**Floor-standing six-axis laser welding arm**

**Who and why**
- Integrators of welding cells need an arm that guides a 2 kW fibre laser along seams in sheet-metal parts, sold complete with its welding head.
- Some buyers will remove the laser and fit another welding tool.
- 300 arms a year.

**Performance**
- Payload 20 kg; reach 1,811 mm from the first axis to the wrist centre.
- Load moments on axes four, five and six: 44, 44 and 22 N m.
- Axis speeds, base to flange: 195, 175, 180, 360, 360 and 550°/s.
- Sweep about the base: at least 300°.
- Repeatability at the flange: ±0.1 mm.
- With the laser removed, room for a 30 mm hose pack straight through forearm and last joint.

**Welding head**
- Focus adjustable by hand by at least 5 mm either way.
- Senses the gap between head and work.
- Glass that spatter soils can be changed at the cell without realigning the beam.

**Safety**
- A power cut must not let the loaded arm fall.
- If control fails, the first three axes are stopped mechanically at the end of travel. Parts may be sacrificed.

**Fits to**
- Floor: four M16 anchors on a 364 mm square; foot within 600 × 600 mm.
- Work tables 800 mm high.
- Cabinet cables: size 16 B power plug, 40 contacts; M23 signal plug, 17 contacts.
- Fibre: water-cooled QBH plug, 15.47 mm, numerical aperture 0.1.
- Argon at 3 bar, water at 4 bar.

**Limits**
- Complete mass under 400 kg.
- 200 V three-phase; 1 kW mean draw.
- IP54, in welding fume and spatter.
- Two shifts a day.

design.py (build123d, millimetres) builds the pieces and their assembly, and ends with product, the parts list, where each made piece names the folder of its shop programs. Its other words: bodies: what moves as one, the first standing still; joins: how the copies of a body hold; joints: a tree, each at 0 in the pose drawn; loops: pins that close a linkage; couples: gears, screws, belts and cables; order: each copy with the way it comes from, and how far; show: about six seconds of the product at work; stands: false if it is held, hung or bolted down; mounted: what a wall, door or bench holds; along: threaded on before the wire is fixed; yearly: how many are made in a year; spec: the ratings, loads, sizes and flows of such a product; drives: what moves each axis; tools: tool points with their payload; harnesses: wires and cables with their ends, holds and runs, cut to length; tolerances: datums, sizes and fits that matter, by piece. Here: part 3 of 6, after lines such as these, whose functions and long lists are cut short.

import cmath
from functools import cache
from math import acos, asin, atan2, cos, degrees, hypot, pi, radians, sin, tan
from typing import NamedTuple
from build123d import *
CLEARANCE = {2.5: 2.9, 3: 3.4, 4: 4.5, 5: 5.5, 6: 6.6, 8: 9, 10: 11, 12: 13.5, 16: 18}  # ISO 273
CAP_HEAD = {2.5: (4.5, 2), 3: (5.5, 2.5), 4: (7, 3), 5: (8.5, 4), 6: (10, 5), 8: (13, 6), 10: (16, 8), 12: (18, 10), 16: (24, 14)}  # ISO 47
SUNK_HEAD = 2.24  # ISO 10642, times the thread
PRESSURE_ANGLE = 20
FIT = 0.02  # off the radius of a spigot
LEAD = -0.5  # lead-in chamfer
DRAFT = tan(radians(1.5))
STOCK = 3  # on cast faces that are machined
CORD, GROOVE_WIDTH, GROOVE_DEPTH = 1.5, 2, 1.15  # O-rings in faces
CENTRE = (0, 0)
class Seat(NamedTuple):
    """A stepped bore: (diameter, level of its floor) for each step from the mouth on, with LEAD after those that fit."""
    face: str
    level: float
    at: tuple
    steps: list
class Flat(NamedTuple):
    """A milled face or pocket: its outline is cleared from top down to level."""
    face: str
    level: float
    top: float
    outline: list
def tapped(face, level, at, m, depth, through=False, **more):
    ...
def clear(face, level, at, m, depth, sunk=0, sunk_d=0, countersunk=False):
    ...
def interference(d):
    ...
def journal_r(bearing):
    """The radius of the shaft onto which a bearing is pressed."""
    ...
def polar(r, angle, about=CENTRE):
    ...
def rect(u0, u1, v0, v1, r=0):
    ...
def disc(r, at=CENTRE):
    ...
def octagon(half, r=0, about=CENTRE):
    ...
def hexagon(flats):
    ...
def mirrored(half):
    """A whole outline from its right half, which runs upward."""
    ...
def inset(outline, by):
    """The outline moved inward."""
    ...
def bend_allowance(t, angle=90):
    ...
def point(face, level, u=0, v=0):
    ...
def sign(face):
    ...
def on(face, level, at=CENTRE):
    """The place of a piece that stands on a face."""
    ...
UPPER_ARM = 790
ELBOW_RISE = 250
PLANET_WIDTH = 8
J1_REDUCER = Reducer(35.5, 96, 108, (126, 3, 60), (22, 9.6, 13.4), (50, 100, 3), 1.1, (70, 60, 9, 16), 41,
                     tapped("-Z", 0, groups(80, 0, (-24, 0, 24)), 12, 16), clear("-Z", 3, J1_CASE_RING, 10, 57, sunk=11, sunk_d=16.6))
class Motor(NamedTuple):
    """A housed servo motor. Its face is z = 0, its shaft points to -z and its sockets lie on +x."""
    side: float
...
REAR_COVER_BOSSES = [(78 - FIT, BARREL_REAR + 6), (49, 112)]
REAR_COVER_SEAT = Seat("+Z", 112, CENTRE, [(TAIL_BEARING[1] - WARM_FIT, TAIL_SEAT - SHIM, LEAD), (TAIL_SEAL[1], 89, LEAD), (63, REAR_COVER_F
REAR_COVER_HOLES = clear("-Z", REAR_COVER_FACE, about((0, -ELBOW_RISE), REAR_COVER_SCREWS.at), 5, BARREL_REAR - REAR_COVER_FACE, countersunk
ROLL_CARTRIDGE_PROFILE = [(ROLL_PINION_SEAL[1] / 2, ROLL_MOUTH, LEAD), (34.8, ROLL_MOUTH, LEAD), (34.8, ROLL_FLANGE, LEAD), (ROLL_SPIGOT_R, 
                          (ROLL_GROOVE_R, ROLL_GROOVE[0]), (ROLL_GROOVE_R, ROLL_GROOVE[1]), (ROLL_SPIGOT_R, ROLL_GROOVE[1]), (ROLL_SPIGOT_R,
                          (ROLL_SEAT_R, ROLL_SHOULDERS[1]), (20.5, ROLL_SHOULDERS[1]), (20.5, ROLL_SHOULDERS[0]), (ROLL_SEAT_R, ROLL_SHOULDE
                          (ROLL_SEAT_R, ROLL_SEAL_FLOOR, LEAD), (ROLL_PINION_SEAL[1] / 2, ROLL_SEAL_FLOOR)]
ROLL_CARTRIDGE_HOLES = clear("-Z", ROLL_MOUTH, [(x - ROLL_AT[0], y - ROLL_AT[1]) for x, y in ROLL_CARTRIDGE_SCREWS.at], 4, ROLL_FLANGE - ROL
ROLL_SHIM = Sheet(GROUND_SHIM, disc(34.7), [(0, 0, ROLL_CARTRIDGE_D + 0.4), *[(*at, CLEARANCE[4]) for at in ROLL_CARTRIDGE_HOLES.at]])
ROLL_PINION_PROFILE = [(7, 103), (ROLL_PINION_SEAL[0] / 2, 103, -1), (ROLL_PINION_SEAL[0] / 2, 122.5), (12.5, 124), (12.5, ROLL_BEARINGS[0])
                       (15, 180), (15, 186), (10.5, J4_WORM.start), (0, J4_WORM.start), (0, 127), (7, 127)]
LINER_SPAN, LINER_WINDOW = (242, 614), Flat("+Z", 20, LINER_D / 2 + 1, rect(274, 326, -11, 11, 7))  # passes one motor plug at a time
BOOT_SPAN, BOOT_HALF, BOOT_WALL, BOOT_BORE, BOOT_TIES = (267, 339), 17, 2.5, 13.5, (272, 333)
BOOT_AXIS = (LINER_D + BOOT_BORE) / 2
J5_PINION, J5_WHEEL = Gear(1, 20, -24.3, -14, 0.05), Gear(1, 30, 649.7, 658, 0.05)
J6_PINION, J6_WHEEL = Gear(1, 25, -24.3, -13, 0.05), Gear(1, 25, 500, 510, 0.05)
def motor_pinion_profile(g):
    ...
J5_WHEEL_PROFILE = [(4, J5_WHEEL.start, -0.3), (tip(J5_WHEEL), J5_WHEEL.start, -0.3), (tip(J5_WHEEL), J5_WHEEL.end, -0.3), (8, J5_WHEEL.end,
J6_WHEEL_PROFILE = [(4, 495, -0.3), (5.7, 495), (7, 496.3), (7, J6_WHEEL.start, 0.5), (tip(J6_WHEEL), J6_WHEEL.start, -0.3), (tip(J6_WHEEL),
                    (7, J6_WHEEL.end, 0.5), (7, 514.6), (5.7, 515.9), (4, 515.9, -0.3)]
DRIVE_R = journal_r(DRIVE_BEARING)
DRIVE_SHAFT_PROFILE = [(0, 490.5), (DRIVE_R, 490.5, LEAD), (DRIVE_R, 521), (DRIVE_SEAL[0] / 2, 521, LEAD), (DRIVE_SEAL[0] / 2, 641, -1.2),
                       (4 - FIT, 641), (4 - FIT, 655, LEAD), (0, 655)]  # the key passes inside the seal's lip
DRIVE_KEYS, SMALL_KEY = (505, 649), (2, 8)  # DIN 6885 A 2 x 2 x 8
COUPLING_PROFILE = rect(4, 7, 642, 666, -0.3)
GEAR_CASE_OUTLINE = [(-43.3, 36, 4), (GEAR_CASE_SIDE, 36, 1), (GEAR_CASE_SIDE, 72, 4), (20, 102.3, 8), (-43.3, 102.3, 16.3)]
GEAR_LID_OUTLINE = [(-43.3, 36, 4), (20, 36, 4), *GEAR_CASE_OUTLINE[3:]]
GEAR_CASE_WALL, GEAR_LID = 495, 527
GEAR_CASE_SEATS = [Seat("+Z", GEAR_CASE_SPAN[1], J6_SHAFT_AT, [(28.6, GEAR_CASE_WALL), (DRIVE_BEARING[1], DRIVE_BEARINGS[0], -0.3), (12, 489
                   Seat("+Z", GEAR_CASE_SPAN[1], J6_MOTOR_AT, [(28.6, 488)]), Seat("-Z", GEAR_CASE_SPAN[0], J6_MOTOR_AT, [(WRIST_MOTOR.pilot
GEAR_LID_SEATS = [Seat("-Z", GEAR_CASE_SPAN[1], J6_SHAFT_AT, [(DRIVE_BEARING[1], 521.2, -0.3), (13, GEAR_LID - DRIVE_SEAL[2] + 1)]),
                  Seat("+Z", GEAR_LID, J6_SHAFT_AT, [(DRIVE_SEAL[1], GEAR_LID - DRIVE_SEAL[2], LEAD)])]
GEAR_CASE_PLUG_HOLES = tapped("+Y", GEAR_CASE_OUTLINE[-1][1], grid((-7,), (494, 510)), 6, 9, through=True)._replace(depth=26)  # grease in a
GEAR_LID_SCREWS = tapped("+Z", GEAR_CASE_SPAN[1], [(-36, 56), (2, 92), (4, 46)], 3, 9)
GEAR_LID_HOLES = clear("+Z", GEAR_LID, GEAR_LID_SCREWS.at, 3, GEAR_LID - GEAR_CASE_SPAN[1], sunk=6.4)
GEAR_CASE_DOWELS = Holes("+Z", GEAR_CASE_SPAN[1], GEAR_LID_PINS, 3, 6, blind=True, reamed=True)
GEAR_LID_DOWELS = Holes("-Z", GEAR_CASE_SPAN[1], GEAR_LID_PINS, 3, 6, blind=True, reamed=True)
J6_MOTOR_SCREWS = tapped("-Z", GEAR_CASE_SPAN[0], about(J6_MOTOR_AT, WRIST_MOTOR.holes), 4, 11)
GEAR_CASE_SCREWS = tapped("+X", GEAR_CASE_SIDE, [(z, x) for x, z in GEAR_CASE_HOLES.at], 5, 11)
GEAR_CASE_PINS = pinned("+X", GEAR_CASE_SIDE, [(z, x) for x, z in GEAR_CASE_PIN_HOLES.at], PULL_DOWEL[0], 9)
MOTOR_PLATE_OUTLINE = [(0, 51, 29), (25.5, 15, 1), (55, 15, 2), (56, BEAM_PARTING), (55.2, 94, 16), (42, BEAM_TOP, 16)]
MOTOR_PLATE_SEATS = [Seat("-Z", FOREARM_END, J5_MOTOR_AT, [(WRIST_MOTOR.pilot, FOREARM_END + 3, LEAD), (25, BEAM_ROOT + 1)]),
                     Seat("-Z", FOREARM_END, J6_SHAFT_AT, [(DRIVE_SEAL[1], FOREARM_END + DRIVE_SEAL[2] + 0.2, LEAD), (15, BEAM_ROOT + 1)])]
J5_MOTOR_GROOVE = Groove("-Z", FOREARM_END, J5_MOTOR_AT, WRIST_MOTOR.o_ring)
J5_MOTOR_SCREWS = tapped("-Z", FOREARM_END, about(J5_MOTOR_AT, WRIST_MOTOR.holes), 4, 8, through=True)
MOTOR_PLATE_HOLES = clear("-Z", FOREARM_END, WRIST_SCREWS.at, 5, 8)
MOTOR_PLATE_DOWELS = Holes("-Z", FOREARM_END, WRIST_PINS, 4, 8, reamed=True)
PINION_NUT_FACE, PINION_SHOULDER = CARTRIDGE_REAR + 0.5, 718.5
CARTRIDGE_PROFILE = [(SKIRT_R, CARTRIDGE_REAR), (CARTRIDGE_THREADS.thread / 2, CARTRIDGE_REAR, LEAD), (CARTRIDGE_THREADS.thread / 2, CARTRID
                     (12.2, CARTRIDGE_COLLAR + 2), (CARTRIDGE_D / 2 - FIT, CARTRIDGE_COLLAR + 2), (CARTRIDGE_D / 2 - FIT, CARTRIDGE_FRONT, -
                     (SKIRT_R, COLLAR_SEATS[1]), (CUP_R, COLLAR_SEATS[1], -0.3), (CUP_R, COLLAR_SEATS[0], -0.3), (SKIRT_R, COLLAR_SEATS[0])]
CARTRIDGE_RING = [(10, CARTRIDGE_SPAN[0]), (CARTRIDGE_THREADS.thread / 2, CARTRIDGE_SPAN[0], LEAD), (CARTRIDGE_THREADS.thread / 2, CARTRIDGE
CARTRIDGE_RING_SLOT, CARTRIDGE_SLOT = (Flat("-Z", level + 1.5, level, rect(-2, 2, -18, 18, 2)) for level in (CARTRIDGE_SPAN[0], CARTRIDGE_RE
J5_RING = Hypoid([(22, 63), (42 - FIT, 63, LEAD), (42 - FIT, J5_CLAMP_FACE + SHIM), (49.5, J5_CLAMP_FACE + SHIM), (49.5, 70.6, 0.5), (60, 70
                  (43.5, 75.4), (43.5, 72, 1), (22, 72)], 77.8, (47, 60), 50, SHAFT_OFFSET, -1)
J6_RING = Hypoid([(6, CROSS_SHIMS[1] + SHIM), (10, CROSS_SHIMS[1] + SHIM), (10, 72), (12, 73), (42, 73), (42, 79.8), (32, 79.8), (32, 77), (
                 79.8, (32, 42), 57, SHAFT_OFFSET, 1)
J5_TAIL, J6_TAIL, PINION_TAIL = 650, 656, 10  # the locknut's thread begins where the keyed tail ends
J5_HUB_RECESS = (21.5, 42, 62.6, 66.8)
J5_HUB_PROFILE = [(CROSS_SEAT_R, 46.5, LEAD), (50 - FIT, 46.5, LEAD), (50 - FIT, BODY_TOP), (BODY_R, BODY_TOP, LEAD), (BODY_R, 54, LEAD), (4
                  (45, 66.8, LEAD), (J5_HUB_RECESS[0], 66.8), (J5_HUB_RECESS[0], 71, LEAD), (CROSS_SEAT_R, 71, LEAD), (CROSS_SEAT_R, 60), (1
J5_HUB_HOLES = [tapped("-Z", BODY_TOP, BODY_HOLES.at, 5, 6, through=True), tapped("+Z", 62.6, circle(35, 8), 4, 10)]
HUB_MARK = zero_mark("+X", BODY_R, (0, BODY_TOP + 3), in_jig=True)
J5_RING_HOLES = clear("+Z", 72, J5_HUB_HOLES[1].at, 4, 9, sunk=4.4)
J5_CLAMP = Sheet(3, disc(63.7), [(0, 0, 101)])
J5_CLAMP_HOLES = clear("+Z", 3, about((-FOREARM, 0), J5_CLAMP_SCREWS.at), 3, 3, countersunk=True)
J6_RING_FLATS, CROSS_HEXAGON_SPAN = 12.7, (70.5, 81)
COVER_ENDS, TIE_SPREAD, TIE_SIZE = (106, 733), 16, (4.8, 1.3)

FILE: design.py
# ---------------------------------------------------------------- Features


def trace(outline):
    """The runs of an outline as complex points: (from, to) for a line, (from, to, middle, centre) for an arc."""
    spots, corners = [complex(*c[:2]) for c in outline], []
    for k, p in enumerate(spots):
        r = outline[k][2] if len(outline[k]) > 2 else 0
        a, b = ((q - p) / abs(q - p) for q in (spots[k - 1], spots[(k + 1) % len(spots)]))
        half = abs(cmath.phase(b / a)) / 2
        if r > 0:
            inward = (a + b) / abs(a + b)
            centre = p + inward * r / sin(half)
            corners.append((p + a * r / tan(half), p + b * r / tan(half), centre - inward * r, centre))
        else:
            corners.append((p - a * r, p - b * r))
    runs = [run for k, c in enumerate(corners) for run in (c, (c[1], corners[(k + 1) % len(corners)][0]))]
    return [run for run in runs if abs(run[1] - run[0]) > 1e-6]


def across(axis, level=0):
    return {"X": Plane.YZ.offset(level), "Y": Plane.XZ.offset(-level), "Z": Plane.XY.offset(level)}[axis[-1]]


def sketch(outline, plane=Plane.XY):
    spot = lambda p: plane.from_local_coords((p.real, p.imag, 0))
    return Face(Wire([Edge.make_three_point_arc(spot(r[0]), spot(r[2]), spot(r[1])) if len(r) > 2 else Edge.make_line(spot(r[0]), spot(r[1])) for r in trace(outline)]))


def pad(outline, axis, start, end, mode=Mode.ADD):
    """Extrudes an outline between two levels."""
    return extrude(sketch(outline, across(axis, start)), end - start, dir=point(axis, 1), mode=mode)


def drafted(outline, axis, levels, mode=Mode.ADD):
    """Lofts an outline through (level, inset) pairs."""
    return loft([sketch(inset(outline, by), across(axis, level)) for level, by in levels], ruled=True, mode=mode)


def turn(profile, axis="Z", at=CENTRE, mode=Mode.ADD):
    """Revolves a profile."""
    origin, radial, along = Vector(point(axis, 0, *at)), Vector(point(axis, 0, 1, 0)), Vector(point(axis, 1))
    return revolve(sketch(profile, Plane(origin, radial, radial.cross(along))), Axis(origin, along), mode=mode)


def rod(r, start, end):
    return [(0, start), (r, start), (r, end), (0, end)]


def boss(r, start, end, edge=2):
    """The profile of a cast boss, r at its top."""
    return [(0, start), (r + 2 * DRAFT * abs(end - start), start), (r, end, edge), (0, end)]


def drill(*groups, frame=Location()):
    for h in groups:
        r, past = h.d / 2, 0 if h.blind else 1
        wall = [(h.thread / 2, -h.thread_depth), (r, -h.thread_depth), (r, -h.depth)] if h.thread and h.depth > h.thread_depth else [(h.thread / 2 or r, -h.depth - past)]
        mouth = [(wall[0][0], 1)]
        if h.sunk:
            mouth = [(h.sunk_d / 2, 1), (h.sunk_d / 2, -h.sunk), (wall[0][0], -h.sunk)]
        if h.cone:
            mouth = [(h.cone / 2, 1), (h.cone / 2, 0), (r, r - h.cone / 2)]
        tip = (0, -h.depth - past - h.blind * r / tan(radians(h.point / 2)))
        cutter = Solid.revolve(sketch([(0, 1), *mouth, *wall, tip], Plane.XZ), 360, Axis.Z)
        add([cutter.moved(frame * on(h.face, h.level, at)) for at in h.at], mode=Mode.SUBTRACT)


def bore(*seats):
    for s in seats:
        level, out = s.level, sign(s.face)
        profile = [(0, level + out)]
        for d, floor, *lead in s.steps:
            c = -lead[0] if lead else 0
            profile += [(d / 2 + c, level + out)] * (level == s.level) + [(d / 2 + c, level)] * (level != s.level or c > 0) + [(d / 2, level - out * c)] * (c > 0) + [(d / 2, floor)]
            level = floor
        turn(profile + [(0, level)], s.face[-1], s.at, Mode.SUBTRACT)


def mill(*flats):
    for f in flats:
        pad(f.outline, f.face[-1], *sorted((f.level, f.top)), Mode.SUBTRACT)


def groove(*grooves):
    for g in grooves:
        turn(rect(g.bore / 2, g.bore / 2 + GROOVE_WIDTH, g.level - sign(g.face) * GROOVE_DEPTH, g.level + sign(g.face)), g.face[-1], g.at, Mode.SUBTRACT)


def flank(module, teeth, backlash):
    """One involute flank from root to tip, as (radius, half the tooth's angle)."""
    pitch, involute = module * teeth / 2, lambda a: tan(a) - a
    base, root, tip = pitch * cos(radians(PRESSURE_ANGLE)), pitch - 1.25 * module, pitch + module
    half = lambda r: degrees((pi * module / 2 - backlash) / 2 / pitch + involute(radians(PRESSURE_ANGLE)) - involute(acos(min(base / r, 1))))
    low = max(base, root)
    return [(root, half(low))] * (low > root) + [(r, half(r)) for r in (low + (tip - low) * k / 2 for k in range(3))]


def cut_teeth(g):
    """Cuts the gaps of a spur gear; a tooth lies on +x."""
    side, step = flank(g.module, g.teeth, g.backlash), 360 / g.teeth
    a, b = [polar(r, half) for r, half in side], [polar(r, step - half) for r, half in side]
    with BuildSketch(Plane.XY.offset(g.start)) as gap:
        with BuildLine():
            ThreePointArc(*a[-3:])
            Polyline(a[-1], polar(side[-1][0] + g.module, step / 2), b[-1])
            ThreePointArc(*b[-3:])
            Polyline(*b[:-2][::-1], *a[:-2])
        make_face()
    extrude([gap.sketch.face().rotate(Axis.Z, k * step) for k in range(g.teeth)], g.end - g.start, dir=(0, 0, 1), mode=Mode.SUBTRACT)

def milled(b):
    with BuildPart() as p:
        pad(b.outline, "Z", b.bottom, b.top)
        mill(*b.flats)
        bore(*b.seats)
        drill(*b.holes)
        groove(*b.grooves)
        for face, level, x, size in b.lead_ins:
            pad([(x - size, level), (x, level), (x, level - sign(face) * size)], "Y", -100, 100, Mode.SUBTRACT)
    return p.part


def engrave(t):
    stroke = sketch(rect(*t.radii, -t.width / 2, t.width / 2, t.width / 2), across("Z", t.level))
    extrude([stroke.rotate(Axis.Z, angle) for angle in t.angles], t.depth, dir=(0, 0, -1), mode=Mode.SUBTRACT)


def folded(s):
    """A sheet-metal piece: the blank on z = 0 with its holes, then bend after bend from the rim inward."""
    with BuildPart() as p:
        pad(s.outline, "Z", 0, s.t)
        for u, v, d in s.holes:
            with Locations((u, v)):
                Cylinder(d / 2, 4 * s.t, mode=Mode.SUBTRACT)
        for slot in s.slots:
            pad(slot, "Z", 0, s.t, Mode.SUBTRACT)
        for a, b, angle in s.bends:
            a, b, w, far = Vector(a), Vector(b), bend_allowance(s.t, angle), 400
            line = Plane(a, (b - a).normalized(), (0, 0, 1))
            beyond = lambda y: Solid.make_box((b - a).length, far, 2 * far, Plane(line.from_local_coords((0, y, -far)), line.x_dir, line.z_dir))
            hinge = Axis(line.from_local_coords((0, -w / 2, 2 * s.t if angle > 0 else -s.t)), line.x_dir)
            flange = [f.translate(-line.y_dir * w).rotate(hinge, angle) for f in (p.part & beyond(w / 2)).solids()]
            zone = [v for f in flange for v in f.vertices() if (Vector(v) - hinge.position).cross(line.x_dir).length < 2 * s.t + 1e-4]
            ends = [line.to_local_coords(Vector(v)).X for v in zone]
            edge = Face(Wire.make_polygon([line.from_local_coords((x, -w / 2, z)) for x, z, _ in rect(min(ends), max(ends), 0, s.t)]))
            add(beyond(-w / 2), mode=Mode.SUBTRACT)
            revolve(edge, hinge if angle > 0 else -hinge, abs(angle))
            add(flange)
    return p.part


# ---------------------------------------------------------------- Castings: each as it leaves the sand, then machined


@cache
def base_casting():
    with BuildPart() as p:
        turn(BASE_PROFILE)
        drafted(BASE_SQUARE, "Z", [(-STOCK, 0), (250, 250 * DRAFT)], Mode.INTERSECT)
        loft([sketch(outline, across("Z", z)) for z, outline in BASE_BOX], ruled=True)
        drafted(BASE_PAD, "Z", [(220, 0), (BASE_PAD_TOP + STOCK, 0.6)])
    return p.part


@cache
def base_core():
    with BuildPart() as p:
        turn(BASE_ROOM)
        pad(BASE_WINDOW, "X", BASE_REAR - 12, -100)
    return p.part


def make_base():
    with BuildPart() as p:
        add(base_casting())
        add(base_core(), mode=Mode.SUBTRACT)
        mill(*BASE_FLATS, BASE_PAD_FACE, J1_DOG_POCKET, BASE_DRAIN)
        bore(TUBE_SEAT)
        drill(BASE_HOLES, J1_OUTPUT_HOLES, TUBE_SCREWS, PLATE_SCREWS, J1_DOG_SCREWS, BASE_DOWELS, BASE_EARTH_HOLE, BASE_MARK)
    return p.part


@cache
def turret_casting():
    with BuildPart() as table:
        turn([(0, 290), (TURRET_R - 4, 290), (TURRET_R, 312), (TURRET_R, 350), (TURRET_R - 10, 360), (0, 360)])
        pad(TURRET_PAD, "Z", 290, 360)
        pad(TURRET_SLAB, "X", -200, 200, Mode.INTERSECT)
    with BuildPart() as p:
        drafted(TURRET_WALL, "Y", [(0, 0), (SHOULDER_FACE + 4, 2), (SHOULDER_FACE, 5)])
        pad(CABLE_WELL, "Y", CABLE_WELL_SIDE, 1, Mode.SUBTRACT)
        drafted(TURRET_RECESS, "Y", [(SHOULDER_FACE - 1, 0), (SHOULDER_FACE + 8, 3)], Mode.SUBTRACT)
        for at in J2_STOP_LUGS:
            turn(boss(J2_LUG_R, SHOULDER_FACE + 12, J2_LUG_TOP), "Y", at)
        drafted(LIFTING_BOSS, "Y", [(0, 0), (LIFTING_BOSS_SIDE, 1.2)])
        add(table.part)
        drafted(TURRET_TAIL, "Y", [(-76, 2), (0, 0), (44, 1.2)])
    return p.part


def make_turret():
    with BuildPart() as p:
        add(turret_casting())
        mill(*TURRET_FLATS)
        bore(GEAR_CHAMBER, J1_MOTOR_SEAT, J2_SEAT)
        drill(J1_CASE_SCREWS, TURRET_PIN_HOLE, J1_MOTOR_SCREWS, J2_CASE_SCREWS, J1_STOP_SCREWS, HOOD_POSTS, WAIST_BRACKET_SCREWS, SLEEVE_BRACKET_SCREWS, TAIL_SCREWS,
              SIDE_BRACKET_SCREWS, LABEL_PLATE_SCREWS, J1_PLUG_HOLES, LEDGE_SCREWS, EYE_BOLT_HOLE, LIFTING_EYE_HOLE, TURRET_MARK)
        groove(J1_CASE_GROOVE, J1_MOTOR_GROOVE)
    return p.part


def arm_half_section(half, flat, outside, bevel):
    return [(flat, outside, 8), (half + DRAFT * (outside + bevel - ARM_PARTING), outside + bevel, 8), (half, ARM_PARTING), (half - 0.5, ARM_INSIDE, 8)]


@cache
def upper_arm_casting():
    with BuildPart() as p:
        loft([sketch(mirrored(arm_half_section(*row)), across("Z", z)) for z, *row in ARM_ROWS], ruled=True)
        for (z, *row), way in ((ARM_ROWS[0], 1), (ARM_ROWS[-1], -1)):
            revolve(sketch([(0, row[2]), *arm_half_section(*row), (0, ARM_INSIDE)], across("Z", z)), Axis((0, 0, z), (0, way, 0)), 180)
        turn(boss(ARM_HUB_R - 6, ARM_PARTING, J2_FACE + 3 + STOCK), "Y")
        turn(boss(ARM_NECK_R, ARM_PARTING, J3_FACE + 3 + STOCK), "Y", (0, UPPER_ARM))
        for lug, top in ((HUB_LUG, HUB_LUG_TOP), (J3_LUG, J3_LUG_TOP)):
            drafted(lug, "Y", [(ARM_INSIDE - 4, DRAFT * (ARM_INSIDE - 4 - top)), (top, 0)])
        drafted(HUB_REBATE, "Y", [(-195, -1.4), (-168, 0)], Mode.SUBTRACT)
    return p.part


@cache
def upper_arm_core():
    """The two screw pockets and the hollow between them."""
    with BuildPart() as p:
        drafted(HUB_POCKET, "Y", [(ARM_OUTSIDE - 20, -4), (HUB_FLOOR - 8, 2), (HUB_FLOOR, 3)])
        turn(boss(20, HUB_FLOOR + 1, -126), "Y", mode=Mode.SUBTRACT)
        for at in HUB_PLUGS:
            turn(boss(15, HUB_FLOOR + 1, HUB_PLUG_HOLES.level), "Y", at, Mode.SUBTRACT)
            angle = degrees(atan2(at[1], at[0]))
            drafted([polar(5, angle + side, polar(r, angle)) for r, side in ((10, -90), (104, -90), (104, 90), (10, 90))], "Y", [(HUB_FLOOR + 1, 0), (-122, 2)], Mode.SUBTRACT)
        turn([(0, NECK_FLOOR), (NECK_POCKET_R, NECK_FLOOR, 2), (NECK_POCKET_R, ARM_OUTSIDE - 20), (0, ARM_OUTSIDE - 20)], "Y", (0, UPPER_ARM))
        for outline, start, end in (ARM_ROOM, *ARM_THROATS):
            pad(outline, "Z", start, end)
    return p.part


def make_upper_arm():
    with BuildPart() as p:
        add(upper_arm_casting())
        add(upper_arm_core(), mode=Mode.SUBTRACT)
        mill(*ARM_FLATS)
        bore(*ARM_PILOTS, CAP_SEAT)
        drill(J2_OUTPUT_HOLES, J3_OUTPUT_HOLES, HUB_PLUG_HOLES, COVER_SCREWS, CAP_SCREWS, ARM_EARTH_HOLE, *ARM_MARKS)
        for place in J2_BUFFER_PLACES + J3_BUFFER_PLACES:
            drill(BUFFER_HOLE, frame=place)
    return p.part


def barrel_section(half):
    """An octagon whose top and bottom rise to the parting line."""
    flat = half * tan(radians(22.5))
    right = [(0, -half - DRAFT * flat), (flat, -half, 14), (half, -flat, 14), (half, flat, 14), (flat, half, 14), (0, half + DRAFT * flat)]
    return [(y, z + ELBOW_RISE, *r) for y, z, *r in mirrored(right)]


@cache
def elbow_casting():
    with BuildPart() as p:
        loft([sketch(barrel_section(half), across("X", x)) for x, half in BARREL_ROWS], ruled=True)
        drafted(rect(BARREL_ROWS[0][0] + 0.2, BARREL_ROWS[-1][0] - 0.2, 100, 400), "Y", [(-100, 100 * DRAFT), (0, 0), (100, 100 * DRAFT)], Mode.INTERSECT)
        drafted(ELBOW_WEB, "Y", [(0, 0), (WEB_FACE + 4, 1.2), (WEB_FACE, 5)])
        drafted(ELBOW_LOBE, "Y", [(0, 0), (-20, 0.6), (-26, 6)])
        drafted(ELBOW_PAD, "Y", [(WEB_FACE + 2, 0), (WEB_FACE - 6, 2)])
        drafted(ROLL_BOSS, "Y", [(-10, 0.3), (0, 0), (87, 2.2)])
        turn(boss(84, WEB_FACE + 2, ELBOW_FACE, 3), "Y")
        for at in ELBOW_EYES:
            turn(boss(9, 0, WEB_FACE - 6), "Y", at)
    return p.part


@cache
def elbow_core():
    with BuildPart() as p:
        turn(BARREL_ROOM, "X", J4_AT)
        pad(WEB_ROOM[0], "Y", *WEB_ROOM[1:])
        turn(ROLL_CORE, "Z", ROLL_AT)
    return p.part


def make_elbow_housing():
    with BuildPart() as p:
        add(elbow_casting())
        add(elbow_core(), mode=Mode.SUBTRACT)
        mill(*ELBOW_FLATS)
        bore(J3_SEAT, *BARREL_SEATS, ROLL_SEAT, J3_POST_SEAT)
        drill(J3_CASE_SCREWS, ROLL_MOTOR_SCREWS, ROLL_CARTRIDGE_SCREWS, REAR_COVER_SCREWS, J3_STOP_HOLE, ELBOW_VENT_HOLE, ELBOW_EYE_HOLES,
              OIL_PLUG_HOLE, ELBOW_BRACKET_SCREWS, BARREL_BRACKET_SCREWS, GUARD_SCREWS, SHELF_SCREWS, LOBE_HOLES, ELBOW_MARK, BARREL_MARK)
        groove(ROLL_MOTOR_GROOVE, REAR_COVER_GROOVE)
    return p.part


def blended(rows, x):
    """The row at x, on curves that pass through the given rows and never overshoot them."""
    rates = [[(v - u) / (b[0] - a[0]) for u, v in zip(a, b)] for a, b in zip(rows, rows[1:])]
    slopes = [rates[0], *([2 * a * b / (a + b) if a * b > 0 else 0 for a, b in zip(p, q)] for p, q in zip(rates, rates[1:])), rates[-1]]
    k = max(i for i, row in enumerate(rows[:-1]) if row[0] <= x)
    h = rows[k + 1][0] - rows[k][0]
    t = (x - rows[k][0]) / h
    return [(1 + 2 * t) * (1 - t) ** 2 * a + t * (1 - t) ** 2 * h * p + t * t * (3 - 2 * t) * b + t * t * (t - 1) * h * q for a, b, p, q in zip(rows[k], rows[k + 1], slopes[k], slopes[k + 1])]


@cache
def forearm_skin(wall=0, start=FOREARM_ROWS[0][0], end=FOREARM_ROWS[-1][0]):
    sections = []
    for k in range(13):
        x, half, top, crown, upper, lower, keel, bottom = blended(FOREARM_ROWS, start + (end - start) * k / 12)
        drop = wall * (hypot(1, blended(FOREARM_ROWS, x + 1)[2] - top) - 1)
        right = [(0, bottom - DRAFT * keel), (keel, bottom, 12), (half, lower, 10), (half - 1, upper - drop, 16), (crown, top - drop, 16), (0, top - drop + DRAFT * crown)]
        sections.append(sketch(inset(mirrored(right), wall), across("X", x)))
    with BuildPart() as p:
        loft(sections)
    return p.part


@cache
def forearm_casting():
    with BuildPart() as p:
        add(forearm_skin())
        drafted(rect(FOREARM_ROWS[0][0] + 0.2, FOREARM_ROWS[-1][0] - 0.2, -100, 150), "Y", [(-60, 1.2), (0, 0), (60, 1.2)], Mode.INTERSECT)
        drafted(FOREARM_MOUTH, "Y", [(-60, -1.2), (0, 0), (60, -1.2)], Mode.SUBTRACT)
        drafted(rect(LID_SPAN[0] + 3, LID_SPAN[1] - 3, BAY_RIM + 3, 130, 2), "Y", [(-60, -1.2), (0, 0), (60, -1.2)], Mode.SUBTRACT)
    return p.part


@cache
def forearm_core():
    with BuildPart() as p:
        add(forearm_skin(FOREARM_WALL, 262, 603))
        pad(rect(335, 610, 65, 120, 4), "Y", -60, 60, Mode.SUBTRACT)  # rim of the bay
        pad(inset(SIDE_SEAT, -3), "Y", -60, -46, Mode.SUBTRACT)  # frame of the side window
        pad(BAY_OPENING, "Z", 40, 125)
        pad(rect(*GEAR_CASE_SPAN, 36, BAY_RIM + 3, 3), "Y", GEAR_CASE_SIDE - 2, 60, Mode.SUBTRACT)  # pad for the gear case
        pad(BAY_FRONT, "X", 560, FOREARM_END + 30)
        pad(SIDE_WINDOW, "Y", -80, -30)
        turn(rod(LINER_D / 2 - STOCK, FOREARM_ROOT - 40, FOREARM_END + 30), "X")
    return p.part


def make_forearm():
    with BuildPart() as p:
        add(forearm_casting())
        add(forearm_core(), mode=Mode.SUBTRACT)
        mill(*FOREARM_FLATS)
        bore(*FOREARM_SEATS)
        drill(FOREARM_SCREWS, WRIST_SCREWS, FOREARM_DOWELS, LID_SCREWS, SIDE_SCREWS, GEAR_CASE_HOLES, GEAR_CASE_PIN_HOLES, FOREARM_MARK)
    return p.part


@cache
def forearm_cover_outside():
    with BuildPart() as p:
        add(forearm_skin())
        drafted(rect(LID_SPAN[0] + 0.8, LID_SPAN[1] - 0.8, -54.9, 54.9), "Z", [(BAY_RIM - STOCK, 0), (112, 0.8)], Mode.INTERSECT)
    return p.part


@cache
def forearm_cover_casting():
    with BuildPart() as room:
        add(forearm_skin(LID_WALL, 330, 600))
        drafted(rect(LID_SPAN[0] + 8, LID_SPAN[1] + 9, -50, 50, 6), "Z", [(BAY_RIM - 5, 0), (110, 1.5)], Mode.INTERSECT)
        for x, y in LID_SCREWS.at:
            drafted(rect(x - 7, x + 7, *sorted((y * 0.885, y * 1.3)), 6), "Z", [(BAY_RIM - 6, 0), (112, -0.9)], Mode.SUBTRACT)
    with BuildPart() as p:
        add(forearm_cover_outside())
        add(room.part, mode=Mode.SUBTRACT)
    return p.part


def make_forearm_cover():
    with BuildPart() as p:
        add(forearm_cover_casting())
        mill(Flat("-Z", BAY_RIM, BAY_RIM - 6, rect(*LID_SPAN, -60, 60)), LID_RELIEF)
        mill(*[Flat("+Z", LID_HOLES.level, 112, disc(LID_SCALLOP_D / 2, at)) for at in LID_SCALLOPS])
        drill(LID_HOLES)
    return p.part


@cache
def wrist_housing_casting():
    under = BEAM_UNDER - STOCK
    with BuildPart() as flange:
        pad(mirrored([(55, 15, 2), (56.2, BEAM_PARTING), (55.4, 94, 16), (42, BEAM_TOP, 16)]), "X", BEAM_ROOT - 6, BEAM_FLANGE + 3)
        pad([(BEAM_ROOT - 2, 10), (BEAM_FLANGE - 0.5, 10), (BEAM_FLANGE + 0.5, BEAM_PARTING), (BEAM_FLANGE - 0.5, 112), (BEAM_ROOT - 2, 112), (BEAM_ROOT - 3.5, BEAM_PARTING)], "Y", -60, 60, Mode.INTERSECT)
    with BuildPart() as gusset:
        pad(BEAM_GUSSET, "Y", -50, 50)
        drafted(BEAM_PLAN, "Z", [(10, 5), (58, 2)], Mode.INTERSECT)
    with BuildPart() as p:
        turn([(0, under), (J5_HOUSING_R - 0.3, under), (J5_HOUSING_R, BEAM_PARTING), (J5_HOUSING_R - 1.2, 115), (0, 115)], "Z", J5_AT)
        extrude(sketch(disc(100), Plane(WRIST_COVER).offset(2)), 50, mode=Mode.SUBTRACT)
        drafted(BEAM_PLAN, "Z", [(under, 0.3), (BEAM_PARTING, 0), (BEAM_TOP - 8, 1), (BEAM_TOP - 2.3, 3.3), (BEAM_TOP, 9)])
        add([flange.part, gusset.part])
        drafted(BEAM_POCKET, "Z", [(10, -1.3), (BEAM_PARTING - 0.5, 0)], Mode.SUBTRACT)
        turn([(0, under - 1), (47, under - 1), (46.5, BEAM_PARTING), (47, 70), (59, 70, 3), (61, 120), (0, 120)], "Z", J5_AT, Mode.SUBTRACT)
    return p.part


def make_wrist_housing():
    with BuildPart() as p:
        add(wrist_housing_casting())
        mill(*BEAM_FLATS)
        extrude(sketch(rect(-110, 100, -100, 100), Plane(WRIST_COVER)), 20, mode=Mode.SUBTRACT)
        bore(*BEAM_SEATS)
        drill(WRIST_HOLES, BEAM_DOWELS, J5_CLAMP_SCREWS, CARTRIDGE_BORES, CARTRIDGE_THREADS, WRIST_PLUG_HOLE, BEAM_BRACKET_SCREWS, *TIE_HOLES)
        drill(WRIST_COVER_SCREWS, frame=WRIST_COVER)
        drill(DRUM_MARK, frame=DRUM_MARK_FRAME)
    return p.part


@cache
def wrist_body_casting():
    top = BODY_TOP + STOCK
    with BuildPart() as p:
        pad(mirrored([(J6_HOUSING_R - 1, -J6_HOUSING_R, J6_HOUSING_R - 1), (J6_HOUSING_R + 1.5, top)]), "X", 0, 80)
        pad([(BODY_REAR + 1, -60), (BODY_FRONT + 2, -60), (BODY_FRONT + 4.5, top), (10, top), (10, BODY_UNDER + 2), (BODY_REAR - 1, BODY_UNDER + 2, 9)], "Y", -60, 60, Mode.INTERSECT)
        turn(boss(BODY_R - 1, top, BODY_UNDER, 1))
    return p.part


def make_wrist_body():
    with BuildPart() as p:
        add(wrist_body_casting())
        mill(*BODY_FLATS)
        bore(*BODY_SEATS)
        drill(BODY_HOLES, J6_RETAINER_SCREWS)
    return p.part

# ---------------------------------------------------------------- Standard parts


def hex_socket(key, top, depth):
    pad(hexagon(key), "Z", top - depth, top, Mode.SUBTRACT)


@cache
def make_cap_screw(m, length):
    head, key = CAP_HEAD[m]
    with BuildPart() as p:
        turn([(0, -length), (m / 2, -length, -min(0.12 * m, 0.6)), (m / 2, 0), (head / 2, 0), (head / 2, m, -m / 10), (0, m)])
        hex_socket(key, m, 0.55 * m)
    return p.part


@cache
def make_sunk_screw(m, length):
    with BuildPart() as p:
        turn([(0, -length), (m / 2, -length, -m / 10), (m / 2, (1 - SUNK_HEAD) * m / 2), (SUNK_HEAD * m / 2, 0), (0, 0)])
        hex_socket(0.62 * m, 0, 0.45 * m)
    return p.part


@cache
def make_button_screw(m, length):
    with BuildPart() as p:
        turn([(0, -length), (m / 2, -length, -m / 10), (m / 2, 0), (0.92 * m, 0), (0.92 * m, 0.55 * m, 0.45 * m), (0, 0.55 * m)])
        hex_socket(0.62 * m, 0.55 * m, 0.35 * m)
    return p.part


@cache
def make_set_screw(m, length):
    with BuildPart() as p:
        turn([(0, -length), (m / 2, -length, -m / 10), (m / 2, 0), (0, 0)])
        hex_socket(m / 2, 0, 0.4 * length)
    return p.part


@cache
def make_plug(m, length, head, height):
    with BuildPart() as p:
        turn([(0, -length), (m / 2, -length, LEAD), (m / 2, 0), (head / 2, 0), (head / 2, height, 1), (0, height)])
        hex_socket(m / 2, height, 0.8 * height)
    return p.part


def make_eye_bolt(m, length, eye, outside):
    """DIN 580; its collar is as wide as its eye."""
    with BuildPart() as p:
        turn([(0, -length), (m / 2, -length, -0.6), (m / 2, 0), (eye / 2, 0), (eye / 2, 0.4 * m, 1), (0.8 * m, 0.8 * m), (0, 0.8 * m)])
        with Locations(on("+Y", 0, (0, outside / 2))):
            Torus((outside + eye) / 4, (outside - eye) / 4)
    return p.part


@cache
def make_nut(m, flats, height):
    """With the collar of its nylon insert."""
    with BuildPart() as p:
        with BuildSketch():
            RegularPolygon(flats / 2, 6, major_radius=False)
            Circle(m / 2, mode=Mode.SUBTRACT)
        extrude(amount=height)
        turn([(m / 2, height), (0.47 * flats, height), (0.47 * flats, height + 0.3 * m, -0.7), (m / 2, height + 0.3 * m)])
    return p.part


@cache
def make_locknut(m, outside, face, height):
    """DIN 981, with four slots."""
    with BuildPart() as p:
        turn([(m / 2, 0), (face / 2, 0), (outside / 2, (outside - face) / 2 * tan(radians(30))), (outside / 2, height), (m / 2, height)])
        with PolarLocations(outside / 2, 4):
            Box(4, 0.75 * height, 3 * height, mode=Mode.SUBTRACT)
    return p.part


@cache
def make_ring(inside, outside, width):
    with BuildPart() as p:
        with BuildSketch():
            Circle(outside / 2)
            Circle(inside / 2, mode=Mode.SUBTRACT)
        extrude(amount=width)
    return p.part


def make_round(profile):
    with BuildPart() as p:
        turn(profile)
    return p.part


def make_dowel(d, length):
    r = (d + interference(d)) / 2  # m6
    return make_round([(0, 0), (r, 0, -0.3), (r, length, -0.3), (0, length)])


def make_spring_pin(d, length):
    with BuildPart() as p:
        turn([(d / 2 - 1.5, 0), (d / 2 + 0.04, 0, -0.8), (d / 2 + 0.04, length, -0.8), (d / 2 - 1.5, length)])
        pad(rect(0, d, -0.4, 0.4), "Z", 0, length, Mode.SUBTRACT)
    return p.part


@cache
def make_pull_dowel():
    dowel = make_dowel(*PULL_DOWEL)
    with BuildPart() as p:
        add(dowel)
        drill(PULL_THREAD)
    return p.part


def make_diamond_pin(d, length, shank):
    """Above its shank it locates along y only."""
    dowel = make_dowel(d, length)
    with BuildPart() as p:
        add(dowel)
        for side in (1, -1):
            pad([(side * x, y) for x, y in ((0.1 * d, -0.55 * d), (0.4 * d, 0), (0.1 * d, 0.55 * d), (d, 0.55 * d), (d, -0.55 * d))], "Z", shank, length, Mode.SUBTRACT)
    return p.part


@cache
def make_o_ring(inside, cord=CORD):
    with BuildPart() as p:
        Torus((inside + cord) / 2, cord / 2)
    return p.part


def raceway(r, width, deep):
    return [(r, 0.25 * width), (r - 1.5 * deep, width / 2, 2), (r, 0.75 * width)] if deep else []


@cache
def make_inner_ring(inside, outside, width, deep=0):
    """A deep-groove bearing that locates its own outer ring is drawn with its raceway."""
    ring = rect(inside / 2, inside / 2 + 0.16 * (outside - inside), 0, width, -0.3)
    return make_round(ring[:2] + raceway(ring[1][0], width, deep) + ring[2:])


@cache
def make_outer_ring(inside, outside, width, deep=0):
    """With its rolling elements and shields."""
    race, shield = inside / 2 + 0.16 * (outside - inside) + 0.03, outside / 2 - 0.16 * (outside - inside)
    return make_round([(race, 0.4), (shield, 0.4), (shield, 0), (outside / 2, 0, -0.3), (outside / 2, width, -0.3), (shield, width), (shield, width - 0.4), (race, width - 0.4),
                       *raceway(race, width, deep)[::-1]])


def taper_race(level, play=0):
    return ROLL_RACE + level * tan(radians(ROLL_CONTACT)) - play, level


@cache
def make_taper_cone():
    """With its rollers and cage; the small end stands on z = 0."""
    inside, _, width = ROLL_PINION_BEARING
    return make_round([(inside / 2, 0, -0.3), (15.5, 0), (15.5, 1.5), taper_race(1, 0.03), taper_race(ROLL_CUP_WIDTH, 0.03), (18, width - 2), (18, width), (inside / 2, width, -0.3)])


@cache
def make_taper_cup():
    rim = ROLL_PINION_BEARING[1] / 2
    return make_round([taper_race(0), (rim, 0, -0.3), (rim, ROLL_CUP_WIDTH, -0.3), taper_race(ROLL_CUP_WIDTH)])


@cache
def make_needle_cup():
    """With needles, thrust rollers and the lip round the shaft washer, which stands on z = 0."""
    (inside, outside, width), (collar, height) = WRIST_PINION_BEARING, THRUST_COLLAR
    r, rim = inside / 2 + 0.03, collar / 2
    return make_round([(r, 2.83), (rim - 0.4, 2.83), (rim - 0.4, 0.5), (rim, 0.5), (rim, height), (outside / 2, height), (outside / 2, width, LEAD), (r, width)])


@cache
def make_nose_bearing():
    """Outer ring and needles."""
    (inside, outside, width), lip = NOSE_BEARING, 2.5
    r = inside / 2 + 0.03
    return make_round([(r + 1, 0), (outside / 2, 0, -0.3), (outside / 2, width, -0.3), (r + 1, width), (r + 1, width - lip), (r, width - lip), (r, lip), (r + 1, lip)])


@cache
def make_thrust_washer():
    return make_ring(WRIST_PINION_BEARING[0], THRUST_COLLAR[0] - 1, 2.8)


@cache
def make_lip_seal(inside, outside, width, press=SEAL_PRESS):
    r, rim, skin = inside / 2, outside / 2 + press, min(width, (outside - inside) / 2) / 4
    return make_round([(r + skin / 2, 0), (rim, 0), (rim, width), (rim - skin, width), (rim - skin, skin), (r + 1.6 * skin, skin), (r + 1.4 * skin, 0.85 * width),
                       (r, 0.85 * width), (r - LIP, 0.7 * width), (r, 0.55 * width)])


def key_outline(width, length, level):
    return rect(-width / 2, width / 2, level - length / 2, level + length / 2, width / 2)


def make_key(width, length):
    """A parallel key that stands on x = 0."""
    with BuildPart() as p:
        pad(key_outline(width, length, 0), "X", 0, width)
    return p.part


def key_floor(d, width):
    return d / 2 - 0.6 * width


def keyway_reach(d, width):
    return d / 2 + 0.4 * width + 0.2


def keyway(d, width):
    pad(rect(0, keyway_reach(d, width), -width / 2, width / 2), "Z", -1000, 1000, Mode.SUBTRACT)


# ---------------------------------------------------------------- Servo motors


def motor_bearing_places(m):
    return [Pos(0, 0, 1), Pos(0, 0, m.lengths[0] - 1 - m.side / 10)]


@cache
def motor_housing(side, pilot, bolts, lengths, rotor, shaft, box):
    m, end, wall = Motor(side, pilot, bolts, lengths, rotor, shaft, box), lengths[0], 1 + side / 10
    with BuildPart() as p:
        pad(rect(-side / 2, side / 2, -side / 2, side / 2, side / 12), "Z", 0, bolts[2])
        pad(octagon(side / 2 - 1.5, 3), "Z", bolts[2], end + lengths[1])
        turn([(0, 0), (pilot / 2 - FIT, 0), (pilot / 2 - FIT, -min(PILOT_HEIGHT, side / 30), LEAD), (0, -min(PILOT_HEIGHT, side / 30))])
        pad(rect(side / 2 - 8, side / 2 + box[0] + 1, box[4] - box[1], box[4] + box[1], 3), "Z", *sorted((box[2], box[2] - box[3] * 20)))
        neck, seat, room = shaft[0] / 2 + 4.5, side / 5, side / 2 - 5
        turn([(0, -5), (neck, -5), (neck, 1), (seat, 1), (seat, wall), (room, wall), (room, end - wall), (seat, end - wall), (seat, end - 1), (neck, end - 1),
              (neck, end + 1), (room, end + 1), (room, end + lengths[1]), (0, end + lengths[1])], mode=Mode.SUBTRACT)
        drill(clear("+Z", bolts[2], m.holes, bolts[1], bolts[2]))
    return p.part


def make_motor_housing(m):
    return motor_housing(*m)


def make_stator(m):
    """Laminations between the end turns of the winding."""
    gap, back, start, end = m.rotor / 2 + 0.5, m.side / 2 - 5, 2 + m.side / 10, m.lengths[0] - 2 - m.side / 10
    turns = m.side / 12
    return make_round([(gap, start + turns), (gap + 1, start + turns), (gap + 1, start, 2), (back - 2, start, 2), (back - 2, start + turns), (back, start + turns),
                       (back, end - turns), (back - 2, end - turns), (back - 2, end, 2), (gap + 1, end, 2), (gap + 1, end - turns), (gap, end - turns)])


def shaft_end(m):
    return tapped("-Z", -m.shaft[2], [CENTRE], m.shaft[4], 2.8 * m.shaft[4])


def make_rotor(m):
    """Shaft with its key, magnets, brake disc and code disc."""
    (d, shoulder, out, key, _), (end, brake, _), start = m.shaft, m.lengths, 2 + m.side / 10 + m.side / 12
    journal, plate = d / 2 + 2, m.side / 2 - 9
    with BuildPart() as p:
        turn([(0, -out), (d / 2, -out, -0.3), (d / 2, -shoulder), (journal, -shoulder), (journal, start), (m.rotor / 2, start), (m.rotor / 2, end - start), (journal, end - start),
              (journal, end + 1.2), (plate, end + 1.2), (plate, end + 4.2), (d / 2, end + 4.2), (d / 2, end + brake + 4), (m.side / 5, end + brake + 4),
              (m.side / 5, end + brake + 5), (0, end + brake + 5)])
        pad(key_outline(key, out - shoulder - 3, -(out + shoulder) / 2), "X", key_floor(d, key), key_floor(d, key) + key)
        drill(shaft_end(m))
    return p.part


def make_motor_bearing(m):
    return make_round(rect(m.shaft[0] / 2 + 2.03, m.side / 5, 0, m.side / 10, -0.3))


def make_brake(m):
    """Armature and magnet body."""
    start, end, hole, rim = m.lengths[0] + 4.4, m.lengths[0] + m.lengths[1], m.shaft[0] / 2 + 2, m.side / 2 - 5
    return make_round([(hole, start), (rim - 2, start), (rim - 2, start + 4), (rim - 5, start + 4), (rim - 5, start + 4.6), (rim, start + 4.6), (rim, end), (hole, end)])


def make_encoder(m):
    """Base plate, reading board and cap round the code disc."""
    start, end, rim = m.lengths[0] + m.lengths[1], sum(m.lengths), m.side / 2 - 2.5
    cap = min(rim - 1, 42)
    return make_round([(m.shaft[0] / 2 + 1, start), (rim, start), (rim, start + 3), (cap, start + 3), (cap - 1, end, 4), (0, end), (0, start + 6), (cap - 4, start + 6),
                       (cap - 4, start + 3), (m.shaft[0] / 2 + 1, start + 3)])


# ---------------------------------------------------------------- Cycloidal reducers


def make_reducer_case(g, *more):
    (count, ring, pin), (rim, start, end), top = g.pins, g.flange, max(g.length + 2, g.flange[2] + 6 * (g.bore > 30))
    with BuildPart() as p:
        turn([(ring + 3, 4), (g.body - FIT, 4, LEAD), (g.body - FIT, top, LEAD), (ring + 3, top), (ring + 3, g.back), (ring, g.back), (ring, g.plates[0]), (ring + 3, g.plates[0])])
        turn([(g.body - 2, start), (rim, start, LEAD), (rim, end, LEAD), (g.body - 2, end)])
        with BuildSketch(Plane.XY.offset(g.plates[0])):
            with PolarLocations(ring, count):
                Circle(pin)
        extrude(amount=g.back - g.plates[0])
        drill(g.case, *more)
    return p.part


def make_reducer_carrier(g):
    with BuildPart() as p:
        turn(rect(g.bore, g.carrier - FIT, 0, g.plates[0], LEAD))
        turn(rect(g.bore, g.carrier - FIT, g.back, g.length, LEAD))
        with BuildSketch(Plane.XY.offset(g.plates[0])):
            with PolarLocations(g.cranks[0], 3, g.cranks[1] + 60):
                Circle(g.cranks[3] - g.throw - 0.3)
        extrude(amount=g.back - g.plates[0])
        bore(*[Seat("+Z", g.length, at, [(2 * g.cranks[2] + 0.06, 8)]) for at in g.crank_places])
        if g.bore > 30:
            bore(Seat("+Z", g.length, CENTRE, [(SUN_BEARING[1], g.length - SUN_BEARING[2]), (90, g.length - SUN_BEARING[2] - 1)]))
        else:
            turn(rod(g.bore + 1, 0, 6))
        drill(g.output)
    return p.part


def disc_level(g, k):
    return g.plates[0] + 0.2 + k * (g.plates[1] + 1)


def make_reducer_crank(g):
    """Two eccentrics, half a turn apart, and the planet gear."""
    with BuildPart() as p:
        turn(rod(g.cranks[2], 8.1, g.length + 1))
        turn([(0, g.length + 0.3), *rect(0, g.cranks[0] - g.sun - 0.1, g.length + 0.3, g.length + 0.3 + PLANET_WIDTH, LEAD)[1:3], (0, g.length + 0.3 + PLANET_WIDTH)])
        for k, side in enumerate((1, -1)):
            turn(rod(g.cranks[3] - 0.03, disc_level(g, k), disc_level(g, k) + g.plates[1]), at=(side * g.throw, 0))
    return p.part


def make_reducer_disc(g):
    """One lobe fewer than the case has pins."""
    count, ring, pin = g.pins

    def rim(t):
        normal = ring * cmath.exp(1j * t) - g.throw * count * cmath.exp(1j * count * t)
        spot = ring * cmath.exp(1j * t) - g.throw * cmath.exp(1j * count * t) - (pin + 0.1) * normal / abs(normal)
        return spot.real, spot.imag

    with BuildPart() as p:
        with BuildSketch():
            with BuildLine():
                for lobe in range(count - 1):
                    Spline(*[rim(2 * pi * (lobe + k / 12) / (count - 1)) for k in range(13)])
            make_face()
            Circle(g.bore + 2, mode=Mode.SUBTRACT)
            with PolarLocations(g.cranks[0], 6, g.cranks[1]):
                Circle(g.cranks[3], mode=Mode.SUBTRACT)
        extrude(amount=g.plates[1])
    return p.part


def make_main_bearing(g):
    return make_round(rect(g.carrier + 0.01, g.pins[1] + 3, 0, 10, -0.3))


def make_reducer_seal(g):
    return make_lip_seal(2 * g.carrier, 2 * g.pins[1] + 6, 7, 0)


def main_bearing_places(g):
    return [Pos(0, 0, g.plates[0] - 10), Pos(0, 0, g.back)]


def crank_places(g, angle):
    """In the carrier, with the case turned by that angle."""
    return [Pos(*at) * Rot(Z=g.pins[0] * angle) for at in g.crank_places]


def disc_places(g, angle):
    return [Pos(*polar(g.throw, g.pins[0] * angle + 180 * k), disc_level(g, k)) * Rot(Z=180 * k) for k in (0, 1)]


def input_gear_end(g, face):
    return face + g.length - 0.5 - MOTOR_FACE


def make_input_gear(g, m, face):
    (d, shoulder, out, key, screw), end = m.shaft, input_gear_end(g, face)
    with BuildPart() as p:
        turn([(CLEARANCE[screw] / 2, end), (g.sun - 0.1, end, LEAD), (g.sun - 0.1, end + PLANET_WIDTH + 1.5), (0.9 * d, end + PLANET_WIDTH + 1.5, -1), (0.9 * d, -shoulder, LEAD),
              (d / 2, -shoulder), (d / 2, -out - 0.5), (CLEARANCE[screw] / 2, -out - 0.5)])
        pad(rect(0, keyway_reach(d, key), -key / 2, key / 2), "Z", -out, 0, Mode.SUBTRACT)
    return p.part


def make_sun():
    low, high = SUN_LOW + SUN_BEARING[2], SUN_HIGH + SUN_BEARING[2]
    with BuildPart() as p:
        turn([(36, SUN_LOW), (40, SUN_LOW, LEAD), (40, low), (J1_REDUCER.sun - 0.1, low), (J1_REDUCER.sun - 0.1, 306), (57, 306), (57, CENTRE_GEAR.start),
              (CENTRE_GEAR_BORE / 2 - FIT, CENTRE_GEAR.start), (CENTRE_GEAR_BORE / 2 - FIT, SUN_HIGH, LEAD), (journal_r(SUN_BEARING), SUN_HIGH), (journal_r(SUN_BEARING), high, LEAD), (36, high)])
        drill(SUN_SCREWS)
    return p.part


# ---------------------------------------------------------------- Made pieces of the main drives


def make_cable_tube():
    with BuildPart() as p:
        turn(TUBE_PROFILE)
        drill(TUBE_HOLES)
    return p.part


def make_centre_gear():
    with BuildPart() as p:
        turn(CENTRE_GEAR_PROFILE)
        drill(CENTRE_GEAR_HOLES)
        cut_teeth(CENTRE_GEAR)
    return p.part


def keyed_gear(profile, gear, d, key):
    with BuildPart() as p:
        turn(profile)
        keyway(d, key)
        cut_teeth(gear)
    return p.part


def make_j1_pinion():
    return keyed_gear(J1_PINION_PROFILE, J1_PINION, MAIN_MOTOR.shaft[0], MAIN_MOTOR.shaft[3])


def make_j2_motor_flange():
    with BuildPart() as p:
        turn(J2_FLANGE_PROFILE)
        drill(*J2_FLANGE_HOLES)
        groove(*J2_FLANGE_GROOVES)
    return p.part


def make_j3_motor_flange():
    with BuildPart() as p:
        turn(J3_FLANGE_PROFILE)
        drill(*J3_FLANGE_HOLES)
        groove(*J3_FLANGE_GROOVES)
    return p.part


def make_j1_stop_block():
    return milled(J1_STOP)


def make_j1_stop_dog():
    return milled(J1_DOG)


@cache
def make_j2_stop_buffer():
    return make_round(buffer_profile(*J2_BUFFER))


@cache
def make_j3_stop_buffer():
    return make_round(buffer_profile(*J3_BUFFER))


def make_j3_stop_post():
    with BuildPart() as p:
        turn(J3_POST_PROFILE)
        drill(J3_POST_HOLE)
    return p.part


def make_waist_bush():
    return folded(WAIST_BUSH)


# ---------------------------------------------------------------- J4 drive


def hypoid_ring(g):
    """The blank with its spiral tooth gaps."""
    turn(g.profile)
    step, inward = 360 / g.teeth, 1 if g.face < g.profile[0][1] else -1
    first, last = (tan(acos(g.offset / r)) for r in (g.radii[0] - 1, g.radii[1] + 1))
    rolls = [first + (last - first) * k / 6 for k in range(7)]

    def gap(width, level):
        a, b = ([Vector(*polar(g.offset * hypot(1, t), g.hand * degrees(t - atan2(t, 1)) + side * width * step / 2), level) for t in rolls] for side in (-1, 1))
        return Wire([Edge.make_spline(a), Edge.make_line(a[-1], b[-1]), Edge.make_spline(b[::-1]), Edge.make_line(b[0], a[0])])

    cutter = Solid.make_loft([gap(GAP_WIDTHS[0], g.face - 0.05 * inward), gap(GAP_WIDTHS[1], g.face + GAP_DEPTH * inward)], ruled=True)
    add([cutter.rotate(Axis.Z, k * step) for k in range(g.teeth)], mode=Mode.SUBTRACT)


def worm(w):
    root, crest = (180 * width for width in WORM_WIDTHS)
    corners = [(w.root, 180), (w.root, root), (w.root + WORM_HEIGHT / 2, (root + crest) / 2), (w.root + WORM_HEIGHT, crest)]
    rim = [polar(r, w.crest + angle) for r, angle in (*corners, (w.root + WORM_HEIGHT, 0), *[(r, -angle) for r, angle in corners[::-1]])]
    section = Face(Wire([Edge.make_three_point_arc(*[(*at, w.start) for at in rim[k:k + 3]]) for k in (1, 3, 5)] + [Edge.make_three_point_arc(*[(*rim[k], w.start) for k in (7, 0, 1)])]))
    add(Solid.extrude_linear_with_rotation(section, (0, 0, w.start), (0, 0, w.end - w.start), 360 * (w.end - w.start) / w.lead))


def make_j4_ring_gear():
    with BuildPart() as p:
        hypoid_ring(J4_RING)
        drill(J4_RING_SCREWS)
    return p.part


def make_j4_pinion():
    with BuildPart() as p:
        turn(ROLL_PINION_PROFILE)
        d, _, out, key, _ = ROLL_MOTOR.shaft
        pad(rect(0, keyway_reach(d, key), -key / 2, key / 2), "Z", ROLL_FACE, ROLL_FACE + out, Mode.SUBTRACT)
        worm(J4_WORM)
    return p.part


def make_j4_cartridge():
    with BuildPart() as p:
        turn(ROLL_CARTRIDGE_PROFILE)
        drill(ROLL_CARTRIDGE_HOLES)
    return p.part


def make_j4_cartridge_shim():
    return folded(ROLL_SHIM)


def make_j4_ring_shim():
    return folded(J4_RING_SHIM)


def make_j4_spindle():
    with BuildPart() as p:
        turn(SPINDLE_PROFILE)
        drill(*SPINDLE_HOLES)
    return p.part


def make_spindle_bush():
    return make_round(SPINDLE_BUSH)


def make_j4_rear_cover():
    with BuildPart() as p:
        pad(REAR_COVER_OUTLINE, "Z", REAR_COVER_FACE, BARREL_REAR)
        for r, top in REAR_COVER_BOSSES:
            turn([(0, BARREL_REAR), (r, BARREL_REAR), (r, top, LEAD), (0, top)])
        bore(REAR_COVER_SEAT)
        drill(REAR_COVER_HOLES)
    return p.part


def make_liner():
    with BuildPart() as p:
        turn(rect(PASSAGE_D / 2, LINER_D / 2, *LINER_SPAN), "X")
        mill(LINER_WINDOW)
    return p.part


def boot_arch(r, lean=radians(3)):
    """An arch round the bundle on the liner, whose sides lean for the mould."""
    half = lambda z: r / cos(lean) + (BOOT_AXIS - z) * tan(lean)
    return mirrored([(half(20), 20), (half(BOOT_AXIS + r), BOOT_AXIS + r, r)])


def make_liner_boot():
    start, end = BOOT_SPAN
    with BuildPart() as p:
        turn(rod(LINER_D / 2 + BOOT_WALL, start, end), "X")
        pad(boot_arch(BOOT_BORE / 2 + BOOT_WALL), "X", start, end)
        drafted(rect(start, end, -BOOT_HALF, BOOT_HALF, 3), "Z", [(20, 0), (45, 25 * DRAFT)], Mode.INTERSECT)
        turn(rod(LINER_D / 2, start, end), "X", mode=Mode.SUBTRACT)
        add(boot_tunnel(), mode=Mode.SUBTRACT)
    return p.part


@cache
def boot_tunnel():
    start, end = BOOT_SPAN[0] + 2 * BOOT_WALL, BOOT_SPAN[1] + 10
    with BuildPart() as p:
        pad(boot_arch(BOOT_BORE / 2), "X", start, end)
        drafted(rect(start, end, -BOOT_HALF, BOOT_HALF), "Z", [(20, 0), (45, 25 * DRAFT)], Mode.INTERSECT)
    return p.part


@cache
def make_boot_tie():
    """Round the liner and over the boot, which it squeezes."""
    r, crown = LINER_D / 2, BOOT_BORE / 2 + BOOT_WALL - 0.3
    slope = asin((r - crown) / BOOT_AXIS)
    loop = mirrored([(r, -r, r), (r, r * tan(slope / 2), r), (0, r / sin(slope), crown)])
    with BuildPart() as p:
        pad(inset(loop, -TIE_SIZE[1]), "X", -TIE_SIZE[0] / 2, TIE_SIZE[0] / 2)
        pad(rect(r + 0.3, r + 5.3, -4, 4, 1), "X", -4, 4)
        pad(loop, "X", -TIE_SIZE[0], TIE_SIZE[0], Mode.SUBTRACT)
    return p.part


# ---------------------------------------------------------------- J5 and J6 drives


def make_j5_pinion():
    return keyed_gear(motor_pinion_profile(J5_PINION), J5_PINION, WRIST_MOTOR.shaft[0], WRIST_MOTOR.shaft[3])


def make_j6_pinion():
    return keyed_gear(motor_pinion_profile(J6_PINION), J6_PINION, WRIST_MOTOR.shaft[0], WRIST_MOTOR.shaft[3])


def make_j5_wheel():
    return keyed_gear(J5_WHEEL_PROFILE, J5_WHEEL, DRIVE_BEARING[0], SMALL_KEY[0])


def make_j6_wheel():
    return keyed_gear(J6_WHEEL_PROFILE, J6_WHEEL, DRIVE_BEARING[0], SMALL_KEY[0])


def key_seats(d, key, levels):
    return [Flat("+X", key_floor(d, key[0]), d / 2, key_outline(*key, level)) for level in levels]


def make_j6_drive_shaft():
    with BuildPart() as p:
        turn(DRIVE_SHAFT_PROFILE)
        mill(*key_seats(DRIVE_BEARING[0], SMALL_KEY, DRIVE_KEYS))
    return p.part


def make_j6_coupling():
    with BuildPart() as p:
        turn(COUPLING_PROFILE)
        keyway(DRIVE_BEARING[0], SMALL_KEY[0])
    return p.part


def make_j6_gear_case():
    with BuildPart() as p:
        pad(GEAR_CASE_OUTLINE, "Z", *GEAR_CASE_SPAN)
        bore(*GEAR_CASE_SEATS)
        drill(GEAR_LID_SCREWS, GEAR_CASE_DOWELS, J6_MOTOR_SCREWS, GEAR_CASE_SCREWS, GEAR_CASE_PINS, GEAR_CASE_PLUG_HOLES)
    return p.part

def make_j6_gear_lid():
    with BuildPart() as p:
        pad(GEAR_LID_OUTLINE, "Z", GEAR_CASE_SPAN[1], GEAR_LID)
        bore(*GEAR_LID_SEATS)
        drill(GEAR_LID_HOLES, GEAR_LID_DOWELS)
    return p.part


def make_wrist_motor_plate():
    with BuildPart() as p:
        pad(mirrored(MOTOR_PLATE_OUTLINE), "Z", FOREARM_END, BEAM_ROOT)
        bore(*MOTOR_PLATE_SEATS)
        drill(J5_MOTOR_SCREWS, MOTOR_PLATE_HOLES, MOTOR_PLATE_DOWELS)
        groove(J5_MOTOR_GROOVE)
    return p.part


@cache
def make_wrist_cartridge():
    with BuildPart() as p:
        turn(CARTRIDGE_PROFILE)
        mill(CARTRIDGE_SLOT)
    return p.part


@cache
def make_cartridge_ring():
    with BuildPart() as p:
        turn(CARTRIDGE_RING)
        mill(CARTRIDGE_RING_SLOT)
    return p.part


def make_wrist_pinion(teeth, neck, tail, *holes):
    """A hypoid pinion on its hardened shaft, with the key for its wheel or coupling."""
    r, race = WRIST_PINION_BEARING[0] / 2, NOSE_BEARING[0] / 2
    with BuildPart() as p:
        turn([(0, tail), (DRIVE_R, tail, -0.3), (DRIVE_R, tail + PINION_TAIL), (r, tail + PINION_TAIL), (r, PINION_SHOULDER - 1.3), (r - 0.3, PINION_SHOULDER - 0.9), (r - 0.3, PINION_SHOULDER, 0.4),
              (race, PINION_SHOULDER, LEAD), (race, CARTRIDGE_SPAN[1]), *neck, (0, teeth.start)])
        pad(key_outline(*SMALL_KEY, tail + 5), "X", key_floor(8, SMALL_KEY[0]), key_floor(8, SMALL_KEY[0]) + SMALL_KEY[0])
        drill(*holes)
        worm(teeth)
    return p.part


def make_j5_ring_gear():
    with BuildPart() as p:
        hypoid_ring(J5_RING)
        drill(J5_RING_HOLES)
    return p.part


def make_j6_ring_gear():
    with BuildPart() as p:
        hypoid_ring(J6_RING)
        pad(hexagon(J6_RING_FLATS), "Z", J6_RING.profile[0][1], J6_RING.profile[-1][1], Mode.SUBTRACT)
    return p.part


def make_j5_hub():
    with BuildPart() as p:
        turn(J5_HUB_PROFILE)
        inner, outer, floor, rim = J5_HUB_RECESS
        turn([(inner, floor), (outer, floor), (outer, rim + LEAD), (outer - LEAD, rim), (inner, rim)], mode=Mode.SUBTRACT)
        drill(*J5_HUB_HOLES)
        drill(HUB_MARK, frame=HUB_MARK_FRAME)
    return p.part


def make_j5_clamp_ring():
    with BuildPart() as p:
        add(folded(J5_CLAMP))
        drill(J5_CLAMP_HOLES)
    return p.part
